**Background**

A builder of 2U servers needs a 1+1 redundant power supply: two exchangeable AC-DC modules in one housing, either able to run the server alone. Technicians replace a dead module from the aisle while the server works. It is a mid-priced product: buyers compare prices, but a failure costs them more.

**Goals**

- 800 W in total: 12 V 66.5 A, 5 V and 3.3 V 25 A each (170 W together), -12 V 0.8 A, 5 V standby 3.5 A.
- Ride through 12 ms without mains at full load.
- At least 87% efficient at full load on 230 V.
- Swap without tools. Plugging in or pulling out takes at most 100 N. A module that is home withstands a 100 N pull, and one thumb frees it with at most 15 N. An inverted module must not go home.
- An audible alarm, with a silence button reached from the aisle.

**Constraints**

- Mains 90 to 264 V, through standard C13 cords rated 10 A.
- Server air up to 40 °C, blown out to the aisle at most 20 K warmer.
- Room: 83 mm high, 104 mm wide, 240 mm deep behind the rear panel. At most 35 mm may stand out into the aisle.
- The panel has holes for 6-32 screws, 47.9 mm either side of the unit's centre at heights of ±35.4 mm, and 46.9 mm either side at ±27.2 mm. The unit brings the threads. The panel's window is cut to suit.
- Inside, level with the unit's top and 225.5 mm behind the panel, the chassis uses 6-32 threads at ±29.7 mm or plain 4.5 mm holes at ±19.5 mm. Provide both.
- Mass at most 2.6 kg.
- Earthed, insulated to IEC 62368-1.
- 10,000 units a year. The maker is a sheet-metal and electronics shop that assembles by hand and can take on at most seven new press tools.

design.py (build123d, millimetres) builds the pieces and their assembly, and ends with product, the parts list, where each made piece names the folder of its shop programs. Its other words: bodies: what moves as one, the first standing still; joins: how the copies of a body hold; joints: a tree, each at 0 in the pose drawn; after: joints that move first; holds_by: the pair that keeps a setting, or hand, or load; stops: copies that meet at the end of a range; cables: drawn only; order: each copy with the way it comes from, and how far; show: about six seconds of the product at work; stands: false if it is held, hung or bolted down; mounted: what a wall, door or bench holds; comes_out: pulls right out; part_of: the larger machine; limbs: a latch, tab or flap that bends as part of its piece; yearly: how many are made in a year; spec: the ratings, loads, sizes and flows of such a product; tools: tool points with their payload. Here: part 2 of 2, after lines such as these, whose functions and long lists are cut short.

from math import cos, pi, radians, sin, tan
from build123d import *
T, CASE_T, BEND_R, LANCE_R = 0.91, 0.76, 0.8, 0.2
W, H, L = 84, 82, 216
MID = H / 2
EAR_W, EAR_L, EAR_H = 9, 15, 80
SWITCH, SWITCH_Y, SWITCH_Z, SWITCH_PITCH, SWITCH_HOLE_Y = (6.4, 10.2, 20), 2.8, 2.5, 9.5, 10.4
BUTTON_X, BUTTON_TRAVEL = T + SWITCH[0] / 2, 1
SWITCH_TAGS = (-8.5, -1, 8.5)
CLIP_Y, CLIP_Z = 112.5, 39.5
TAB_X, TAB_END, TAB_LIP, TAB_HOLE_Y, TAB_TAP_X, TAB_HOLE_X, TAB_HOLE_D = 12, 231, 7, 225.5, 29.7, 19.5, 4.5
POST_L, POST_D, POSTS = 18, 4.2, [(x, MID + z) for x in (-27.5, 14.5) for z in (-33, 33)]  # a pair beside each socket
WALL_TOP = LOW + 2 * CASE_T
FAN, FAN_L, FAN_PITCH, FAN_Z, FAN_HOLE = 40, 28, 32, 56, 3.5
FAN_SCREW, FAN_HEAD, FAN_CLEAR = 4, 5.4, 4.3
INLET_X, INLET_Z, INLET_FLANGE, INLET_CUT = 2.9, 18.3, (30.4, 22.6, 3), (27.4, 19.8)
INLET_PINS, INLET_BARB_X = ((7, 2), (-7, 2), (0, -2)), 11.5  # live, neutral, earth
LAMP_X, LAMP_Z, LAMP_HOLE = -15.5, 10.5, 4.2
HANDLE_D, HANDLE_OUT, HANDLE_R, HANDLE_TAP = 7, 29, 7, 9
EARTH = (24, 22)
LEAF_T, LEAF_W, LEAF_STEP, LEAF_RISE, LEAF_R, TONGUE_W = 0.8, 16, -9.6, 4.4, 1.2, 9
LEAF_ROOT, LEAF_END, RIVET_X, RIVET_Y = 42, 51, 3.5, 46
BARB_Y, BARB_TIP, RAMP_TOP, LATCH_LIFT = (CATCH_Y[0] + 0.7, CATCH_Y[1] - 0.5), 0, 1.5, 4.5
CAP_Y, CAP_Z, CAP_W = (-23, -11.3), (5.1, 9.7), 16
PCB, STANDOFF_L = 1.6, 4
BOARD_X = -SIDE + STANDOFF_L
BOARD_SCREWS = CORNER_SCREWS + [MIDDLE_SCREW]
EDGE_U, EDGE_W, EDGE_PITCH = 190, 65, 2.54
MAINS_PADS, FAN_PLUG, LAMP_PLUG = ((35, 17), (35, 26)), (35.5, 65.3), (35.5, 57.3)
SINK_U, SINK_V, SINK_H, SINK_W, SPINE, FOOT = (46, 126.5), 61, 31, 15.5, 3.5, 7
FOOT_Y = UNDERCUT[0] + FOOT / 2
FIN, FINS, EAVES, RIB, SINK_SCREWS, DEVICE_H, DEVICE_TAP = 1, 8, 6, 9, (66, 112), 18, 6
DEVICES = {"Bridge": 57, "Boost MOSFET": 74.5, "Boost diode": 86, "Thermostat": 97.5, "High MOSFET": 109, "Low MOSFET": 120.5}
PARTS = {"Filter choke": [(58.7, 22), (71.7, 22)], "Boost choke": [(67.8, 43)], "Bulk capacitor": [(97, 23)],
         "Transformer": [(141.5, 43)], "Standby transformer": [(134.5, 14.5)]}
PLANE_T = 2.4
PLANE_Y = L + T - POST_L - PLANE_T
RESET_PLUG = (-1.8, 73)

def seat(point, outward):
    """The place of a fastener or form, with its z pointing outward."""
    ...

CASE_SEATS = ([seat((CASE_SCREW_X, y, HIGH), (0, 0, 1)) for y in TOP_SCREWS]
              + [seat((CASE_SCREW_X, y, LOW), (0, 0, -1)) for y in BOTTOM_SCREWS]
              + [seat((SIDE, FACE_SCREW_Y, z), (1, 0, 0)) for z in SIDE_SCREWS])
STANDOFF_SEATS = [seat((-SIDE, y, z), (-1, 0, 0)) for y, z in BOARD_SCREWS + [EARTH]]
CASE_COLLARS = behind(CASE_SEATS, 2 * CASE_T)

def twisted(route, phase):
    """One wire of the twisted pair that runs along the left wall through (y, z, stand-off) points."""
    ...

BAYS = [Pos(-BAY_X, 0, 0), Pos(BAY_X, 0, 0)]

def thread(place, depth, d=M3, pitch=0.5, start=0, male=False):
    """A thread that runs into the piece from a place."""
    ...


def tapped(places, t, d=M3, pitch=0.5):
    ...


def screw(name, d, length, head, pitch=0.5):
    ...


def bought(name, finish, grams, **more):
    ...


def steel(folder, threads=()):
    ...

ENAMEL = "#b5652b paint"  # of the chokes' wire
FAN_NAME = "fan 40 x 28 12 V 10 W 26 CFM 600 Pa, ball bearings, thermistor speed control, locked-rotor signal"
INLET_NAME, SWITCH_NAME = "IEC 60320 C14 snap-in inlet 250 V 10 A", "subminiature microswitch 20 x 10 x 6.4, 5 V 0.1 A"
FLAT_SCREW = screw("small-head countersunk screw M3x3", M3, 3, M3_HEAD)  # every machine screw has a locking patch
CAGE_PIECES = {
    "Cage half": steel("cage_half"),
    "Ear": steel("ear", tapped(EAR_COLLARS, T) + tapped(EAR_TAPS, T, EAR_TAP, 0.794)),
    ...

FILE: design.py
MODULE_PIECES = {
    "Base": steel("base", tapped(CASE_COLLARS, CASE_T)),
    "Cover": steel("cover"),
    "Latch leaf": {"folder": "latch_leaf", "material": "stainless steel 420", "finish": "stainless steel", "flexible": True},
    "Thumb cap": {"folder": "thumb_cap", "material": "PC-ABS V0", "finish": "#2b2b30 plastic"},
    "Handle": {"folder": "handle", "material": "mild steel S235", "finish": "black paint",
               "threads": [thread(seat((0, 0, side * FAN_PITCH / 2), (0, 1, 0)), HANDLE_TAP) for side in (-1, 1)]},

    "Heat sink": {"folder": "heat_sink", "material": "aluminium 6063-T6", "finish": "aluminium",
                  "threads": [thread(seat((u, FOOT_Y, 0), (0, 0, -1)), FOOT) for u in SINK_SCREWS]
                  + [thread(seat((u, 0, DEVICE_H), (0, -1, 0)), DEVICE_TAP) for u in DEVICES.values()]},
    "Liner": {"folder": "liner", "material": "PC V0", "finish": "black plastic"},
    "Cover liner": {"folder": "cover_liner", "material": "PC V0", "finish": "black plastic"},
    "Main board": {"folder": "main_board", "material": "FR4", "finish": "green"},
    "Capacitor card": {"folder": "capacitor_card", "material": "FR4", "finish": "green"},
    "Control card": {"folder": "control_card", "material": "FR4", "finish": "green"},
    "Card header": bought("right-angle pin header 2 x 8, 2.54 pitch", "black plastic", 1),  # its pins end at the two boards
    "Case screw": FLAT_SCREW,
    "Fan screw": screw("countersunk thread-forming fan screw 4x10", FAN_SCREW, 10, FAN_HEAD, -1.4),
    "Handle screw": {"bought": "ISO7045 M3x35"},
    "Board screw": {"bought": "ISO7045 M3x5"},
    "Earth screw": {"bought": "ISO7045 M3x5"},
    "Sink screw": {"bought": "ISO7380 M3x8"},
    "Device screw": {"bought": "ISO7045 M3x8"},
    "Rivet": bought("countersunk rivet 3 x 3.5, as set", "zinc steel", 0.2, material="steel"),
    "Earth spring": bought("contact spring 19 x 5.5 x 0.3, hardened beryllium copper, tinned, 4.8 N/mm", "tin", 0.25),
    "Spring rivet": bought("countersunk rivet 3 x 3, as set", "zinc steel", 0.2, material="steel"),
    "Standoff": bought("self-clinching thin-sheet standoff M3x4", "zinc steel", 0.3, material="steel", threads=[thread(Pos(0, 0, STANDOFF_L), STANDOFF_L)]),
    "Toothed washer": bought("toothed lock washer DIN 6798 J3.2", "zinc steel", 0.06, material="steel"),
    "Earth terminal": bought("crimp ring terminal M3, 1.5 mm2", "tin", 0.25, material="copper"),  # its ring without the barrel
    "Fan frame": bought(FAN_NAME, "#1c1c20 plastic", 32, material="PBT-GF30 V0"),
    "Fan rotor": bought(FAN_NAME, "black plastic", 18),
    "Inlet": bought(INLET_NAME, "#2b2b30 plastic", 6, material="PA6 V0"),
    "Mains pin": bought(INLET_NAME, "nickel", 1, material="brass"),
    "Earth pin": bought(INLET_NAME, "nickel", 1, material="brass"),
    "Lamp holder": bought("snap-in holder for a 3 mm LED", "black plastic", 0.1, material="PA6 V0"),
    "Lamp": {"bought": "LED 3", "finish": "clear"},
    # Losses at full load on 230 V; on 90 V the bridge loses 16 W, the boost MOSFET 9 W and the boost choke 9 W
    # The packages on the heat sink are bedded in thermal paste
    "Bridge": bought("low-drop bridge rectifier GBU 25 A 600 V, 7 W", "black plastic", 4),
    "Boost MOSFET": bought("MOSFET 650 V 45 mOhm, isolated TO-220F, 5 W", "black plastic", 2),
    "Boost diode": bought("SiC diode 650 V 8 A, isolated TO-220F, 3 W", "black plastic", 2),
    "Thermostat": bought("bimetal thermostat KSD-01F, isolated TO-220, opens at 100 C", "black plastic", 2),
    "High MOSFET": bought("MOSFET 600 V 180 mOhm, isolated TO-220F, 3 W", "black plastic", 2),
    "Low MOSFET": bought("MOSFET 600 V 180 mOhm, isolated TO-220F, 3 W", "black plastic", 2),
    "Filter choke": bought("common-mode choke 2 x 2 mH 10 A, 20 mm toroid", ENAMEL, 14),
    "Boost choke": bought("boost choke 10 A, 60 turns of 1.2 on a 27 x 14 High Flux toroid, 340 uH, 185 uH at 14 A, 4 W loss", ENAMEL, 75),
    "Bulk capacitor": bought("snap-in electrolytic capacitor 470 uF 450 V 105 C, 35 x 30, short pins", "#20306a plastic", 42),
    "Transformer": bought("LLC transformer PQ32/30, 16:1:1, 105 uH, leakage 14 uH, 6 W loss", "#d8b020 plastic", 95),
    "Standby transformer": bought("flyback transformer EE16, 5 V 3.5 A, bias winding 15 V", "#d8b020 plastic", 8)}
PER_MODULE = {"Case screw": len(CASE_SEATS), "Fan screw": 2, "Handle screw": 2, "Board screw": len(BOARD_SCREWS), "Sink screw": len(SINK_SCREWS),
              "Device screw": len(DEVICES), "Rivet": 2, "Standoff": len(STANDOFF_SEATS), "Mains pin": 2, "Filter choke": 2}
LEFT, RIGHT, FRONT, BACK, ABOVE, BELOW = [-1, 0, 0], [1, 0, 0], [0, -1, 0], [0, 1, 0], [0, 0, 1], [0, 0, -1]


def own(n, *names):
    """The copies of these pieces in module n."""
    return [f"{name}-{(n - 1) * PER_MODULE.get(name, 1) + i + 1}" for name in names for i in range(PER_MODULE.get(name, 1))]


def numbered(name, *numbers):
    return [f"{name}-{i}" for i in numbers]


def put(copies, way, travel):
    return {"put": copies, "from": way, "travel": travel}


def module_joins(n):
    # The standoffs are clinched, not only pressed, and the heavy parts are glued down as well as soldered
    pairs = [("Standoff", "Base", "press"), ("Thumb cap", "Latch leaf", "overmould"), ("Rivet", "Latch leaf", "stake"), ("Rivet", "Base", "stake"),
             ("Inlet", "Base", "snap"), ("Lamp holder", "Base", "snap"), ("Lamp", "Lamp holder", "press"), ("Liner", "Base", "glue"),
             ("Cover liner", "Cover", "glue"), ("Card header", "Control card", "solder"),
             ("Spring rivet", "Earth spring", "stake"), ("Spring rivet", "Cover", "stake")]
    pairs += [(name, "Main board", "solder") for name in [*DEVICES, *PARTS, "Capacitor card", "Card header"]]
    return [[copy, f"{other}-{n}", how] for name, other, how in pairs for copy in own(n, name)]

def module_order(n):
    case_screws = own(n, "Case screw")
    return [
        {"group": f"sink {n}", "steps": [{"put": own(n, "Heat sink")}, put(own(n, *DEVICES), BELOW, 10), put(own(n, "Device screw"), BELOW, 10)]},
        {"group": f"control {n}", "steps": [{"put": own(n, "Control card")}, put(own(n, "Card header"), BELOW, 10)]},
        {"group": f"board {n}", "steps": [
            {"put": own(n, "Main board")}, put(own(n, *PARTS, "Capacitor card"), RIGHT, 40),
            put([f"@sink {n}"], RIGHT, 40), put(own(n, "Sink screw"), LEFT, 12), put([f"@control {n}"], RIGHT, 40)]},
        {"group": f"latch {n}", "steps": [{"put": own(n, "Latch leaf")}, put(own(n, "Thumb cap"), FRONT, 15)]},  # moulded in place
        {"group": f"cover {n}", "steps": [{"put": own(n, "Cover")}, put(own(n, "Cover liner"), LEFT, 42),
                                          put(own(n, "Earth spring"), BELOW, 10), put(own(n, "Spring rivet"), ABOVE, 5)]},
        {"group": f"module {n}", "steps": [
            {"put": own(n, "Base")}, put(own(n, "Standoff"), LEFT, 6), put(own(n, "Liner"), RIGHT, 42),
            put(own(n, "Toothed washer"), RIGHT, 40), put(own(n, "Earth terminal"), RIGHT, 40), put(own(n, "Earth screw"), RIGHT, 45),
            put(own(n, "Lamp holder"), FRONT, 5), put(own(n, "Lamp"), BACK, 8), put(own(n, "Inlet", "Mains pin", "Earth pin"), FRONT, 26),
            {"put": [f"@latch {n}"], "path": [[0, 0, 3], [0, -LEAF_END - 5, 0]]}, put(own(n, "Rivet"), BELOW, 5),
            put(own(n, "Fan frame", "Fan rotor"), LEFT, 45), put(own(n, "Fan screw"), FRONT, 10),
            put(own(n, "Handle"), FRONT, 10), put(own(n, "Handle screw"), BACK, 38),
            {"put": [f"@board {n}"], "path": [[0, 1.5, 0], [42, 0, 0]]}, put(own(n, "Board screw"), RIGHT, 40),
            put([f"@cover {n}"], RIGHT, 42), put(case_screws[:3], ABOVE, 6), put(case_screws[3:6], BELOW, 6), put(case_screws[6:], RIGHT, 6)]},
        put([f"@module {n}"], FRONT, EDGE_U + 5)]

def module_cables(n):
    def cable(d, colour, *points):
        return {"d": d, "finish": f"{colour} plastic", "through": [[f"module {n}", [BAYS[n - 1].position.X + x, y, z], way] for (x, y, z), way in points]}
    top, tags = BOARD_X + PCB, [(INLET_X + x, 23, INLET_Z + z) for x, z in INLET_PINS]
    # The mains wires are hooked into the tags, soldered and sleeved
    return [cable(2.4, "brown", (tags[0], BACK), ((top, *MAINS_PADS[0]), LEFT)),
            cable(2.4, "blue", (tags[1], BACK), ((top, *MAINS_PADS[1]), LEFT)),
            cable(2.4, "green", (tags[2], BACK), ((-6, 28, 13), LEFT), ((top - 0.6, EARTH[0], EARTH[1] - 3.2), ABOVE)),
            # The fan's and the lamp's leads have reinforced insulation; they pass under the fan to plugs at the board's front edge
            *[cable(1.1, colour, ((-11.5 + s, 2.2, 54), BELOW), ((-13 + s, 2.2, 46), BELOW), ((-10.5 + s, 2.6, 37), BELOW), ((-10.5 + s, 8, 34.2), BACK),
                    ((-10.5 + s, 27, 34.2), BACK), ((-10.5 + s, 31.4, 40), ABOVE), ((-8 + s, 31.4, 58), ABOVE), ((top + 7, FAN_PLUG[0], FAN_PLUG[1] + pin), LEFT))
              for colour, s, pin in (("red", -1.1, 0), ("black", 0, 2), ("yellow", 1.1, -2))],
            *[cable(1, colour, ((LAMP_X + 2 * s, 7.4, LAMP_Z), BACK), ((LAMP_X + 2 * s, 12, 24), ABOVE), ((-14.5 + s, 19, 33), BACK),
                    ((-14.5 + s, 27, 34.2), BACK), ((-14.5 + s, 30.2, 40), ABOVE), ((-12 + s, 30.2, 50), ABOVE), ((top + 7, LAMP_PLUG[0], LAMP_PLUG[1] + pin), LEFT))
              for colour, s, pin in (("red", 0.6, 1), ("black", -0.6, -1))]]


LEAD_ROUTE = [(36, 39, 2), (57, 36, 1.8), (75, 36, 1.8), (93, 36, 2), (CLIP_Y, CLIP_Z + 1, 3.8), (141, 46, 1.8), (161, 44, 1.8), (188, 40, 1.8), (L + 1, 36.5, 1.8)]


def reset_lead():
    """Two sleeved wires from the switch's tags, twisted along the wall and round its end to the backplane."""
    cables = []
    for colour, tag, phase, dz in (("black", 1, pi, 1.25), ("white", 2, 0, -1.25)):
        start = Vector(-W / 2 - BUTTON_X, SWITCH_Y + SWITCH[1] + 3.4, MID + SWITCH_Z - SWITCH_TAGS[tag])
        way = (Vector(-W / 2 - 2, *LEAD_ROUTE[0][:2]) - start).normalized()
        sleeve = [["cage", list(start), list(way)], ["cage", list(start + way * 9), list(way)]]
        tail = [["cage", [-W / 2 + 3, L + 5, 37 + dz], RIGHT], ["cage", [RESET_PLUG[0] - 6 + dz, L - 2, 62], ABOVE],
                ["cage", [RESET_PLUG[0], PLANE_Y + PLANE_T + 6, RESET_PLUG[1] + dz], FRONT]]
        cables += [{"d": 1.5, "finish": f"{colour} plastic", "through": sleeve + twisted(LEAD_ROUTE, phase) + tail},
                   {"d": 2.8, "finish": "black rubber", "through": sleeve}]
    return cables


MODULES = (1, 2)
SOLDERED = [copy for name in ("Socket", "Converter", "Key post") for copy in numbered(name, 1, 2)]
product = {
    "name": "800 W 1+1 redundant power supply, 2U",
    "yearly": 10000,
    "pieces": CAGE_PIECES | MODULE_PIECES,
    "bodies": {"cage": ["Cage half-1"], "button": ["Reset button-1"],
               **{f"module {n}": own(n, *[name for name in MODULE_PIECES if name != "Fan rotor"]) for n in MODULES},
               **{f"rotor {n}": own(n, "Fan rotor") for n in MODULES}},
    "joins": [["Cage half-1", "Cage half-2", "weld"],  # three spot welds in each lap
              ["Lead clip-1", "Cage half-2", "glue"],
              *[[post, "Rear bracket-1", "press"] for post in numbered("Post", 1, 2, 3, 4)],  # clinched
              *[[part, "Backplane-1", "solder"] for part in SOLDERED],
              *[[f"Converter sink-{i}", f"Converter-{i}", "glue"] for i in (1, 2)],  # thermal adhesive
              *module_joins(1), *module_joins(2)],
    "joints": [{"name": "reset", "type": "slide", "on": "cage", "moves": "button", "at": [-W / 2 - BUTTON_X, 0, MID], "axis": BACK, "range": [0, BUTTON_TRAVEL]},
               *[{"name": f"pull {n}", "type": "slide", "on": "cage", "moves": f"module {n}", "at": [bay.position.X, 0, MID], "axis": FRONT,
                  "range": [0, EDGE_U], "comes_out": True, "after": {f"latch {n}": LATCH_LIFT}, "holds_by": [f"Latch leaf-{n}", "Cage half-2"]}
                 for n, bay in zip(MODULES, BAYS)],
               *[{"name": f"fan {n}", "type": "hinge", "on": f"module {n}", "moves": f"rotor {n}", "at": [bay.position.X, 0, FAN_Z], "axis": BACK}
                 for n, bay in zip(MODULES, BAYS)]],
    # The leaf bends as a cantilever, not about a hinge: at its stop the barbs have risen 1.7 and the cap 5.4, under 9 N
    "limbs": [{"name": f"latch {n}", "of": f"Latch leaf-{n}", "box": [[-LEAF_W, CAP_Y[0] - 1, -1], [LEAF_W, LEAF_ROOT, CAP_Z[1]]],
               "at": [0, LEAF_ROOT, WALL_TOP + LEAF_T / 2], "axis": LEFT, "range": [0, LATCH_LIFT], "with": [f"Thumb cap-{n}"]} for n in MODULES],
    "stops": [stop for n in MODULES for stop in ({"joint": f"pull {n}", "at": 0, "between": [f"Cover-{n}", "Cage half-1"]},
                                                 {"joint": f"latch {n}", "at": LATCH_LIFT, "between": [f"latch {n}", f"Inlet-{n}"]})],
    # The output harness, which plugs into the backplane's three headers, is left out
    "cables": reset_lead() + module_cables(1) + module_cables(2),
    "order": [
        {"put": ["Cage half-2"]},
        {"group": "left ear", "steps": [{"put": ["Ear-2"]}, put(["Reset switch-1", "Reset button-1"], BACK, 20), put(numbered("Switch screw", 1, 2), RIGHT, 8)]},
        put(["@left ear"], LEFT, 10), put(numbered("Ear screw", 3, 4), RIGHT, 5),
        {"group": "upper half", "steps": [{"put": ["Cage half-1"]}, put(["Ear-1"], RIGHT, 10), put(numbered("Ear screw", 1, 2), LEFT, 5)]},
        {"put": ["@upper half"], "path": [[-0.7, 0, 0], [0, 0, H + 5]]}, put(["Lead clip-1"], LEFT, 10),
        {"group": "backplane", "steps": [{"put": ["Backplane-1"]}, put(SOLDERED, FRONT, 10),
                                         put(numbered("Converter sink", 1, 2), FRONT, 10)]},
        {"group": "rear", "steps": [{"put": ["Rear bracket-1"]}, put(numbered("Post", 1, 2, 3, 4), BACK, POST_L + 2),
                                    put(["@backplane"], FRONT, 10), put(numbered("Backplane screw", 1, 2, 3, 4), FRONT, 20)]},
        put(["@rear"], BACK, 40),
        *[put([f"Bracket screw-{i + 1}"], way, 6) for i, way in enumerate((RIGHT, ABOVE, LEFT, BELOW))],
        *module_order(1), *module_order(2)],
    "show": [{"light": True, "seconds": 0.3}, {"move": {"fan 1": 720, "fan 2": 720}, "seconds": 1, "steady": True},
             {"move": {"latch 1": LATCH_LIFT, "fan 2": 1080}, "seconds": 0.5}, {"move": {"pull 1": 150, "fan 2": 2160}, "seconds": 1.4},
             {"move": {"reset": BUTTON_TRAVEL, "fan 2": 2340}, "seconds": 0.3}, {"move": {"reset": 0, "fan 2": 2520}, "seconds": 0.3},
             {"move": {"pull 1": 0, "fan 2": 3600}, "seconds": 1.4}, {"move": {"latch 1": 0, "fan 2": 3780}, "seconds": 0.3},
             {"move": {"fan 1": 1440, "fan 2": 4500}, "seconds": 1, "steady": True}],
    "part_of": "2U server",
    "stands": False,
    "mounted": ["Ear-1", "Ear-2", "Rear bracket-1"],
    "spec": {"size": [W + 2 * EAR_W, TAB_END + HANDLE_OUT, H], "grams": 2300, "volts": 230, "watts": 800,  # it takes 90 to 264 V
             "mates": [["Inlet-1", "C14"], ["Fan frame-1", "fan 40"], ["Base-1", "fan 40 seat"]],
             "swap": {"pull": FRONT, "grip": "Handle-1", "release": "latch 1", "tools": False},
             "air": {"in": BACK, "watts": 100, "rise": 15}},
}
